Hand-over note after the visit to a maker of vibrating screens for quarries and mines.

They need a spherical roller bearing, the self-aligning kind with barrel-shaped rollers, for the eccentric shaft of a heavy screen. The shaft bends and the welded side plates are never quite true, so ordinary bearings fail early on their edges.

**Fit.** ISO 15 series 23: bore 180, outside 380, width 126 mm. The shaft seat is 180 g6, with a 200 mm shoulder. The housing seat is 380 P6, with a shoulder of 360 mm bore. Both shoulders have 3 mm root fillets. The housing has its own seals, and one 10 mm grease port at mid-width, which may end up at any angle.

**Duty**
- 300 kN radial at 800 rpm, going round with the shaft; at least 6,000 hours' basic rating life (ISO 281).
- Shock peaks of 600 kN.
- Thrust of 30 kN either way, only at starts and stops.
- The whole bearing is shaken round a circle of 5 mm radius.
- Misalignment up to 0.4 degree at full load, and 1.5 degrees when running light.
- Bearing temperature from -20 to 120 °C. The tight housing and the heat eat up play, so they want radial clearance class C4 of ISO 5753: 0.24 to 0.31 mm for this bore.

**Overhaul.** Fitters must be able to wash out old grease and look at the rollers without special tools. Nothing may drop out while they do it.

**Volume and price.** 2,000 a year. It sits in the upper middle of the market: a stopped screen costs more than a bearing, but buyers do compare prices.

**Maker.** A medium-sized bearing works with grinding, presswork, CNC milling and turning, a foundry, polymer moulding, a forge, heat treatment and an assembly hall. Plating, seals and special castings come from outside. Common engineering, case-hardening and tool steels are in stock; other grades are mill orders.

The designer's answer:

**What the screen asks for**

At 800 rpm, 6,000 hours is 288 million turns. The dynamic rating must therefore be at least 300 × 288^0.3 = 1,640 kN. The envelope is fixed, so the work is to fit that rating between a 180 mm bore and a 380 mm outside, and still let the bearing swivel, take thrust and open for washing.

**Fitting the rating into the envelope**

1. **Two leaning rows.** A single row of long barrels at mid-width has no contact angle and so little hold against thrust. At 100 mm long its ends would also be some 7.5 mm smaller in radius than its middle. Two rows that lean opposite ways each take thrust in one direction.

2. **One sphere of 171 mm radius inside the outer ring.** Its centre is the bearing's centre, so everything that runs in it can swivel freely. It leaves 19 mm of outer ring at mid-width, or 15.5 mm under the grease groove.

3. **15 rollers a row, 51 mm thick and 49 mm long.** By ISO 281, with 44 mm of working length, C = 1.15 × 88.8 × (2 × 44 × cos 12.5°)^(7/9) × 15^(3/4) × 51^(29/27), about 1,700 kN. Fourteen rollers give about 1,610 kN and miss the life. Sixteen leave only 3.9 mm of cage between pockets; fifteen leave 7.5 mm.

4. **A contact angle of 12.5 degrees.** It is boxed in from both sides. At 11 degrees the inward ends of the two rows cross the mid-plane. The barrels' working length spans 7.5 degrees of the sphere each way, and the sphere ends 20.5 degrees from mid-plane. At 14 degrees the rollers would overhang it even with the rings in line. At 12.5 they stay wholly on it up to 0.5 degree of tilt.

5. **Roller profile radius 167 mm against raceways of 171.** At the ends of the working length the surfaces part by about 0.035 mm, so the load fades there and doesn't peak on an edge.

6. **Clearance.** Each contact has a gap of 0.068 mm. Four of them, divided by cos 12.5°, make 0.28 mm of radial clearance.

**Holding the rollers without locking them in**

7. **Ribs on the inner ring.** A fixed centre rib of 130 mm radius guides the rollers' ends, so no loose guide ring is needed. Its flanks are parallel to those ends and 0.4 mm away. An end rib of 121 mm radius keeps each row from sliding out when the bearing is open.

8. **A filling notch in each end rib.** A full end rib would bar the rollers from their open pockets. The notch is 55 mm in diameter, leans with the rollers, and leaves a lip 0.8 mm above the raceway's curve, carried on to the rib. The roller clicks over it. The notch cuts only the rib, not the track.

**A cage that survives shaking**

9. **Two separate comb halves.** Under thrust the rows carry unequal loads and creep round at different speeds; a one-piece cage would make one row drag the other. A comb is open at one end, so its pockets can be milled and its rollers put in from there.

10. **The rim runs in the outer sphere.** The shaking is 0.005 × 83.8² = 35 m/s². The centre rib could guide the cage, but its top is 6.6 mm wide, or 3.3 mm for each half. The rim gives each half 9 mm on the sphere, with 0.3 mm of radial gap. Brass outgrows steel by about 9 millionths per degree: 170.7 × 100 × 0.000009 = 0.15 mm at 120 °C, so half the gap remains.

11. **Pockets with 0.25 mm of play all round.** When warm, the rim touches the sphere before the prongs reach the loaded rollers. The pockets have the rollers' barrel form. Their hollow walls wrap each roller and keep it from dropping outward. The prongs reach 10 mm past the roller's middle, and 10.5 mm at its sides, where the pocket is 0.08 mm a side tighter than the roller's thickest part, so each roller snaps in.

12. **Two flats on each rim, 316 mm apart.** The rim is 341 mm across and the outer ring's opening 320 mm. The cage passes through edgewise on its flats.

**Grease and washing**

13. **A groove round the outer ring**, 20 mm wide and 3.5 mm deep, meets the housing's port at any angle. Three 12 mm holes lead inward. The cage rims part by 2 mm beneath them, and this channel carries grease round to the flats.

14. **The bearing opens by swinging.** Nothing stops the swivel, so the inner ring and both rows turn out of the outer ring by hand. Swung-out rollers hang outward a little. The sphere therefore ends in a shallow ramp, which opens to 172 mm from the centre and leads them back in. A washed set is dry and can still catch there, and fingers that press its rollers in can be crushed. The fitters' instructions therefore call for oil on the rollers and the ramp before the set is closed, and for a piece of wood, never fingers, on a roller that still catches.

**Materials**

15. **Rings and rollers: tool steel O1, hardened to 60 HRC.** The rings are up to 40 mm thick and the rollers 51 mm; plain 100Cr6 hardens too shallow in oil at that size. The deep-hardening bearing grade 100CrMnSi6-4 is cleaner, but is a mill order. O1 also hardens deep in oil, with less risk of cracks than in water, and is in stock.

16. **Cages: cast leaded brass CC754S.** It runs well on hard steel, and cuts cleanly, which matters with 15 pockets in each cage.

**Making**

- **Outer ring (2,000 a year):** forged, turned from both ends, drilled while soft, hardened, ground. A slug of 380 mm bar would weigh 112 kg for a 24 kg ring. Rounded corners guard against quench cracks.
- **Inner ring (2,000):** the same route, with the notches milled before hardening. A relief at each end rib and a short land at the centre rib let the grinding wheel run out.
- **Rollers (60,000):** turned from bar, parted off, hardened, ground all over. The profile is one arc.
- **Cage halves (4,000):** chill-cast as a plain ring, turned all over, milled on a leaning index fixture. Pocket edges are deburred by hand.
- **Bought parts:** none. The pieces are oiled against rust.

**Assembly**

1. Gauge the rings and pick a roller group that gives the clearance.
2. Lay the inner ring in the outer ring, swung out.
3. Move the inner ring aside, pass a cage through edgewise on its flats, and slide the ring into it. Repeat for the second cage.
4. Turn a pocket to the notch and press in an oiled roller. Continue until the row is full, then fill the other.
5. Swing the set home and measure the clearance.

**Check against the brief**

- **Bore, outside, width:** met, 180 × 380 × 126 mm. The rings' tolerances, which set the g6 and P6 fits, must still go on the drawings.
- **Shoulders and fillets:** met. The flat faces begin at 193 mm diameter inside and end at 367 mm outside; the corners clear 3 mm fillets.
- **Life:** to be tested. The rating gives (1,700 / 300)^(10/3) = 324 million turns, or 6,800 hours, but it assumes steel of bearing cleanness, which O1 may not have. If it falls short, rings and rollers must change to 100CrMnSi6-4.
- **Shock:** met on rating. By ISO 76 the static rating is 44 × 0.825 × 2 × 15 × 44 × 51 × cos 12.5°, about 2,400 kN, four times the peak.
- **Thrust:** met. With 600 kN radial the static equivalent is 600 + 2 × 30 = 660 kN, against a rating of 2,400. Steady thrust would shorten the life.
- **Misalignment:** met at full load, 0.5 degree against 0.4. At 1.5 degrees the rollers overhang the sphere by about 3 mm. That isn't shown to be harmless even when running light: the buyer must name the light load, and the edge pressure be worked out from it.
- **Clearance:** met, 0.28 mm in a band of 0.24 to 0.31, and measured on each bearing at assembly.
- **Temperature:** the cage stays free at 120 °C; the steel's stability is to be tested.
- **Shaking:** when warm, the rim and not the rollers carries the cage; its wear is to be tested.
- **Grease port:** met at any angle.
- **Washing:** access is met by the swing-out, once the shaft is drawn; that nothing drops out is to be tested. Rollers at the notch are held only by the lip and the prongs; the force that frees one must be worked out before release.
- **Price:** not costed; the cost of a bearing has yet to be set against rivals' prices.

Weak spots that stay open:
- The cores of the thick parts will be softer than the skin, at an estimated 50 to 57 HRC. Whether the hard skin is deep enough for the 600 kN peaks must be worked out.
- On a cold start the cage may briefly touch rollers at the edge of the loaded zone. At -20 °C the rim's gap is 0.36 mm and the pockets' play 0.25, so the pockets need more play, and longer prongs to keep their snap.
- The rollers must go in oiled, as dry ones take several times the force.

design.py (build123d, millimetres) builds the pieces and their assembly, and ends with product, the parts list, where each made piece names the folder of its shop programs. Its other words: bodies: what moves as one, the first standing still; joints: a tree, each at 0 in the pose drawn; couples: gears, screws, belts and cables; order: each copy with the way it comes from, and how far; show: about six seconds of the product at work; stands: false if it is held, hung or bolted down; mounted: what a wall, door or bench holds; planet: wheels on a carrier; part_of: the larger machine; yearly: how many are made in a year; spec: the ratings, loads, sizes and flows of such a product; turn: leaves its place by turning; aside: pushed off its place meanwhile.

FILE: design.py
from math import cos, radians, sin, sqrt, tan

from build123d import *


# Seats for the shaft and the housing: ISO 15, dimension series 23; corners to ISO 582
BORE, OUTSIDE, WIDTH = 180, 380, 126
CORNER_R, CORNER_Z, CORNER_ARC = 6.5, 9, 12  # radial and axial size, and radius
FACE = WIDTH / 2

# Rollers and raceways: rated 1710 kN dynamic (ISO 281) and 2410 kN static (ISO 76)
SPHERE = 171  # radius of the outer raceway, and of the arc of each inner one
CONTACT = 12.5  # contact angle
CLEARANCE = 0.28  # radial, class C4 of ISO 5753
ROLLERS = 15  # in each row
ROLLER_D, ROLLER_L, ROLLER_CORNER = 51, 49, 2.5
BARREL = 167  # radius of the roller's profile
HARDNESS = 60  # HRC, of rings and rollers
GAP = CLEARANCE / 4 * cos(radians(CONTACT))  # at each contact
PITCH = SPHERE - GAP - ROLLER_D / 2  # from the bearing's centre to a roller's
TRACK = PITCH - ROLLER_D / 2 - GAP  # from the bearing's centre to the inner raceway

# Outer ring
SPHERE_Z = 60  # the barrels stay wholly on the sphere up to 0.5 degree of tilt
THROAT_R, MOUTH_EDGE = 160.2, 0.3  # the sphere runs out in a shallow ramp, which eases swung-out rollers back in
GROOVE_W, GROOVE_FLOOR, GROOVE_DEPTH, GROOVE_FILLET = 20, 13.5, 3.5, 1.2
OIL_HOLE, OIL_SINK, OIL_HOLES = 12, 15, 3

# Inner ring
END_RIB_R, RIB_EDGE = 121, 1
MID_RIB_R, RUN_OUT = 130, 1.9  # centre rib, with ground flanks that lean like the rollers' ends, and the land at their feet
RIB_GAP = 0.4  # from a roller's ends to the ribs; thrust moves it 0.3 toward the centre rib
RELIEF, RELIEF_SINK = 1.5, 0.6  # radius and depth of the grinding relief at each end rib
NOTCH_D, NOTCH_LIP = 55, 0.8  # filling notch in each end rib, in line with the rollers, which click over its raised lip

# Cage
BACK_Z, CAGE_BORE_R = 0.1, 132.5  # the halves turn freely on each other and clear the centre rib
RIM_R, RIM_Z = SPHERE - 0.3, 10  # the rim runs in the outer raceway, and is still free at 150 C
CHANNEL_Z = 1  # the rims part under the oil holes, and lead the grease round to the flats
PRONG_ROOT_R, PRONG_FILLET = 157.5, 1.2
PRONG_KNEE, PRONG_TIP_R = (156, 35), 154
PRONG_REACH = 10  # past the rollers' middle: the prongs spring 0.08 a side to let a roller in, and then keep it
POCKET_PLAY, POCKET_CORNER = 0.25, 2.7  # all round a roller, so that the rim carries the cage; the pocket's walls and floor have the roller's form, and hold its skew to about 1 degree
FLAT_R = 158  # two flats let the rim pass the outer ring's throat

SWING, LEAN = 83.5, 39  # how far the inner ring is swung out, and the slope of the line that it swings about
CAGE_TURNS, HOLE_TURN = (-21.5, -5.5), 31
AT_NOTCH = 9  # the pocket of the first cage that stands at the notch


def leg(hypotenuse, side):
    return sqrt(hypotenuse**2 - side**2)


def on_contact(distance, along=0):
    """(r, z) of a point on the contact line, or so far from it along the roller."""
    a = radians(CONTACT)
    return distance * cos(a) - along * sin(a), distance * sin(a) + along * cos(a)


def on_track(along, above=0):
    """(r, z) of a point on the inner raceway, or so far above it."""
    return on_contact(TRACK + SPHERE - leg(SPHERE - above, along), along)


def on_rib(r, along):
    """(r, z) of a point on a flank that is parallel to the rollers' ends."""
    return r, r * tan(radians(CONTACT)) + along / cos(radians(CONTACT))


def seat(pocket):
    """The place of a roller in its cage: x along the contact line, z along the roller."""
    return Rot(0, 0, pocket * 360 / ROLLERS) * Rot(0, -CONTACT, 0) * Pos(PITCH, 0, 0)


SPHERE_END, THROAT = (leg(SPHERE, SPHERE_Z), SPHERE_Z), (THROAT_R, FACE - MOUTH_EDGE)
MID_FLANK, END_FLANK = -ROLLER_L / 2 - RIB_GAP, ROLLER_L / 2 + RIB_GAP  # along the roller
TRACK_START, PRONG_TIP = on_track(MID_FLANK + RUN_OUT), on_rib(PRONG_TIP_R, PRONG_REACH)
RELIEF_CENTRE = on_track(END_FLANK - RELIEF, RELIEF - RELIEF_SINK)
RIB_FOOT = on_rib(RELIEF_CENTRE[0] - RELIEF * sin(radians(CONTACT)), END_FLANK)
NOTCH_AT = (TRACK + SPHERE - leg(SPHERE, END_FLANK) + NOTCH_LIP + NOTCH_D / 2, 0, END_FLANK - RELIEF)  # from the bearing's centre, leaning with a roller


def barrel(z, play=0):
    """(r, z) of a point on the roller's profile, or so far outside it."""
    return ROLLER_D / 2 - BARREL + leg(BARREL + play, z), z


def make_outer_ring():
    r, floor = OUTSIDE / 2, OUTSIDE / 2 - GROOVE_DEPTH
    with BuildPart() as ring:
        with BuildSketch(Plane.XZ):
            with BuildLine():
                Line((SPHERE, 0), (floor, 0))
                FilletPolyline((floor, 0), (floor, GROOVE_FLOOR / 2), (r, GROOVE_W / 2), radius=GROOVE_FILLET)
                Line((r, GROOVE_W / 2), (r, FACE - CORNER_Z))
                RadiusArc((r, FACE - CORNER_Z), (r - CORNER_R, FACE), -CORNER_ARC)
                Polyline((r - CORNER_R, FACE), (THROAT_R + MOUTH_EDGE, FACE), THROAT, SPHERE_END)
                RadiusArc(SPHERE_END, (SPHERE, 0), SPHERE)
            make_face()
            mirror(about=Plane.XZ)
        revolve(axis=Axis.Z)
        with PolarLocations(leg(SPHERE, OIL_SINK / 2), OIL_HOLES, start_angle=180 / OIL_HOLES), Locations(Rot(0, 90, 0)):
            Cylinder(OIL_HOLE / 2, 2 * (r - THROAT_R), mode=Mode.SUBTRACT)
            Cone(OIL_SINK, 0, OIL_SINK, mode=Mode.SUBTRACT)
    return ring.part


def make_inner_ring():
    r, track_end = BORE / 2, on_track(END_FLANK - RELIEF)
    with BuildPart() as ring:
        with BuildSketch(Plane.XZ):
            with BuildLine():
                Polyline((r, FACE - CORNER_Z), (r, 0), (MID_RIB_R, 0), on_rib(MID_RIB_R, MID_FLANK), on_rib(TRACK_START[0], MID_FLANK), TRACK_START)
                RadiusArc(TRACK_START, track_end, SPHERE)
                Polyline(track_end, RIB_FOOT, on_rib(END_RIB_R, END_FLANK), (END_RIB_R, FACE - RIB_EDGE), (END_RIB_R - RIB_EDGE, FACE), (r + CORNER_R, FACE))
                RadiusArc((r + CORNER_R, FACE), (r, FACE - CORNER_Z), -CORNER_ARC)
            make_face()
            with Locations(RELIEF_CENTRE):
                Circle(RELIEF, mode=Mode.SUBTRACT)
            mirror(about=Plane.XZ)
        revolve(axis=Axis.Z)
        with Locations(*[Rot(flip, -CONTACT, 0) * Pos(NOTCH_AT) for flip in (0, 180)]):
            Cylinder(NOTCH_D / 2, FACE, align=(Align.CENTER, Align.CENTER, Align.MIN), mode=Mode.SUBTRACT)
    return ring.part


def make_roller(play=0, corner=ROLLER_CORNER):
    """With play, the room for it in the cage."""
    z = ROLLER_L / 2 + play
    with BuildPart() as roller:
        with BuildSketch(Plane.XZ) as section:
            with BuildLine():
                Polyline(barrel(z, play), (0, z), (0, -z), barrel(-z, play))
                ThreePointArc(barrel(-z, play), barrel(0, play), barrel(z, play))
            make_face()
            fillet(section.vertices().group_by(Axis.X)[-1], corner)
        revolve(axis=Axis.Z)
    return roller.part


def make_cage():
    heel, toe, root = (leg(RIM_R, CHANNEL_Z), CHANNEL_Z), (leg(RIM_R, RIM_Z), RIM_Z), (PRONG_ROOT_R, RIM_Z)
    room = make_roller(POCKET_PLAY, POCKET_CORNER)
    with BuildPart() as cage:
        with BuildSketch(Plane.XZ) as section:
            with BuildLine():
                Polyline(toe, root, PRONG_KNEE, PRONG_TIP, on_rib(CAGE_BORE_R, PRONG_REACH), (CAGE_BORE_R, BACK_Z), (PRONG_ROOT_R, BACK_Z), heel)
                RadiusArc(heel, toe, -RIM_R)
            make_face()
            fillet(section.vertices().sort_by_distance(root)[0], PRONG_FILLET)
        revolve(axis=Axis.Z)
        with Locations(*[seat(pocket) for pocket in range(ROLLERS)]):
            add(room, mode=Mode.SUBTRACT)
        Box(2 * FLAT_R, OUTSIDE, WIDTH, mode=Mode.INTERSECT)
    return cage.part


CENTRE = Pos(0, 0, OUTSIDE / 2)
SWUNG = CENTRE * Rot(LEAN, 0, 0) * Rot(0, 90 - SWING, 0)
CAGES = [SWUNG * Rot(0, 0, turn) * Rot(flip, 0, 0) for turn, flip in zip(CAGE_TURNS, (0, 180))]
SEATS = [place * seat(pocket) for place in CAGES for pocket in range(ROLLERS)]

if __name__ == "__main__":
    cage, roller = make_cage(), make_roller()
    assembly = Compound(children=[
        CENTRE * Rot(HOLE_TURN - 180 / OIL_HOLES, 0, 0) * Rot(0, -90, 0) * make_outer_ring(),  # Outer ring-1
        CAGES[0] * Rot(0, 0, AT_NOTCH * 360 / ROLLERS) * make_inner_ring(),  # Inner ring-1
        *[place * cage for place in CAGES],  # Cage
        *[place * roller for place in SEATS],  # Roller
    ])


def axis_of(place):
    return list(Plane(place).z_dir)


MIDDLE, SHAFT = list(CENTRE.position), axis_of(SWUNG)
NAMES = [f"Roller-{i + 1}" for i in range(2 * ROLLERS)]
CAGE_LAG = SPHERE / (SPHERE + TRACK)  # turns that a cage falls behind in one turn of the shaft
ROLLER_SPIN = CAGE_LAG * on_contact(TRACK)[0] / (ROLLER_D / 2)
EDGEWISE, CAGE_LIFT = Plane(SWUNG), 5  # the lift lets a cage's prongs, and the inner ring beside it, clear the outer ring
LAST = Plane(SEATS[AT_NOTCH])
STEEL = {"material": "tool steel O1", "finish": "polished steel"}

product = {
    "name": "Spherical roller bearing 22336",
    "yearly": 2000,
    "part_of": "vibrating screen",
    "pieces": {
        "Outer ring": {"folder": "outer_ring", **STEEL},
        "Inner ring": {"folder": "inner_ring", **STEEL},
        "Roller": {"folder": "roller", **STEEL},
        "Cage": {"folder": "cage", "material": "brass CC754S", "finish": "brass"},
    },
    "bodies": {
        "outer ring": ["Outer ring-1"], "inner ring": ["Inner ring-1"], "cage 1": ["Cage-1"], "cage 2": ["Cage-2"],
        **{name.lower(): [name] for name in NAMES},
    },
    "joints": [
        # Nothing stops the swivel, of which 0.4 degree is used under full load and 1.5 under light load; the turn has no end
        {"name": "shaft", "type": "ball", "on": "outer ring", "moves": "inner ring", "at": MIDDLE, "axis": SHAFT,
         "range": {"tilt": [-180, 180], "lean": [-180, 180], "turn": [-360, 360]}},
        *[{"name": cage, "type": "hinge", "on": "inner ring", "moves": cage, "at": MIDDLE, "axis": SHAFT} for cage in ("cage 1", "cage 2")],
        *[{"name": name.lower(), "type": "hinge", "on": f"cage {i // ROLLERS + 1}", "moves": name.lower(), "at": list(place.position), "axis": axis_of(place)}
          for i, (name, place) in enumerate(zip(NAMES, SEATS))],
    ],
    "couples": [
        # These ratios hold under load with the rings in line; swung out, cages and rollers are free
        *[{"follows": f"cage {row + 1}", "drive": "shaft.turn", "ratio": -CAGE_LAG, "between": [NAMES[row * ROLLERS], "Inner ring-1"], "friction": True, "planet": True}
          for row in (0, 1)],
        *[{"follows": name.lower(), "drive": "shaft.turn", "ratio": -ROLLER_SPIN if i < ROLLERS else ROLLER_SPIN, "between": [name, "Inner ring-1"], "friction": True, "planet": True}
          for i, name in enumerate(NAMES)],
    ],
    "order": [
        {"put": ["Outer ring-1"]},
        {"put": ["Inner ring-1"], "from": [1, 0, 0], "travel": OUTSIDE / 2},
        # Each cage goes edgewise through the throat on its flats, and the inner ring is slid into it
        *[{"put": [f"Cage-{i + 1}"], "turn": {"at": MIDDLE, "axis": SHAFT, "angle": -90 - CAGE_TURNS[i]},
           "path": [list(EDGEWISE.z_dir * side * CAGE_LIFT), list(EDGEWISE.x_dir * side * OUTSIDE)],
           "aside": {"Inner ring-1": list(EDGEWISE.z_dir * side * (CAGE_LIFT - FACE))}} for i, side in enumerate((1, -1))],
        {"put": NAMES[ROLLERS:], "from": axis_of(CAGES[1]), "travel": FACE},
        {"put": NAMES[:AT_NOTCH] + NAMES[AT_NOTCH + 1:ROLLERS], "from": SHAFT, "travel": FACE},
        # The last slides in along the curve of the raceway, and snaps past the notch's lip and the prongs
        {"put": [NAMES[AT_NOTCH]], "from": SHAFT, "travel": FACE,
         "turn": {"at": list(LAST.from_local_coords((SPHERE - ROLLER_D / 2, 0, 0))), "axis": list(LAST.y_dir), "angle": CONTACT}},
    ],
    "spec": {
        "size": [None, OUTSIDE, OUTSIDE], "grams": 72000,
        "loads": [{"on": "Inner ring-1", "newtons": 300000, "way": [0, 0, -1]}],  # in a screen it goes round with the shaft, and the rings are in line
    },
    "mounted": ["Outer ring-1"], "stands": False,  # pressed into the screen's housing, 380 P6; the shaft is 180 g6
    "show": [
        {"move": {"shaft.tilt": SWING}, "seconds": 1.5},
        {"move": {"shaft.turn": 360}, "seconds": 3, "steady": True},
        {"move": {"shaft.tilt": 0}, "seconds": 1.5},
    ],
}
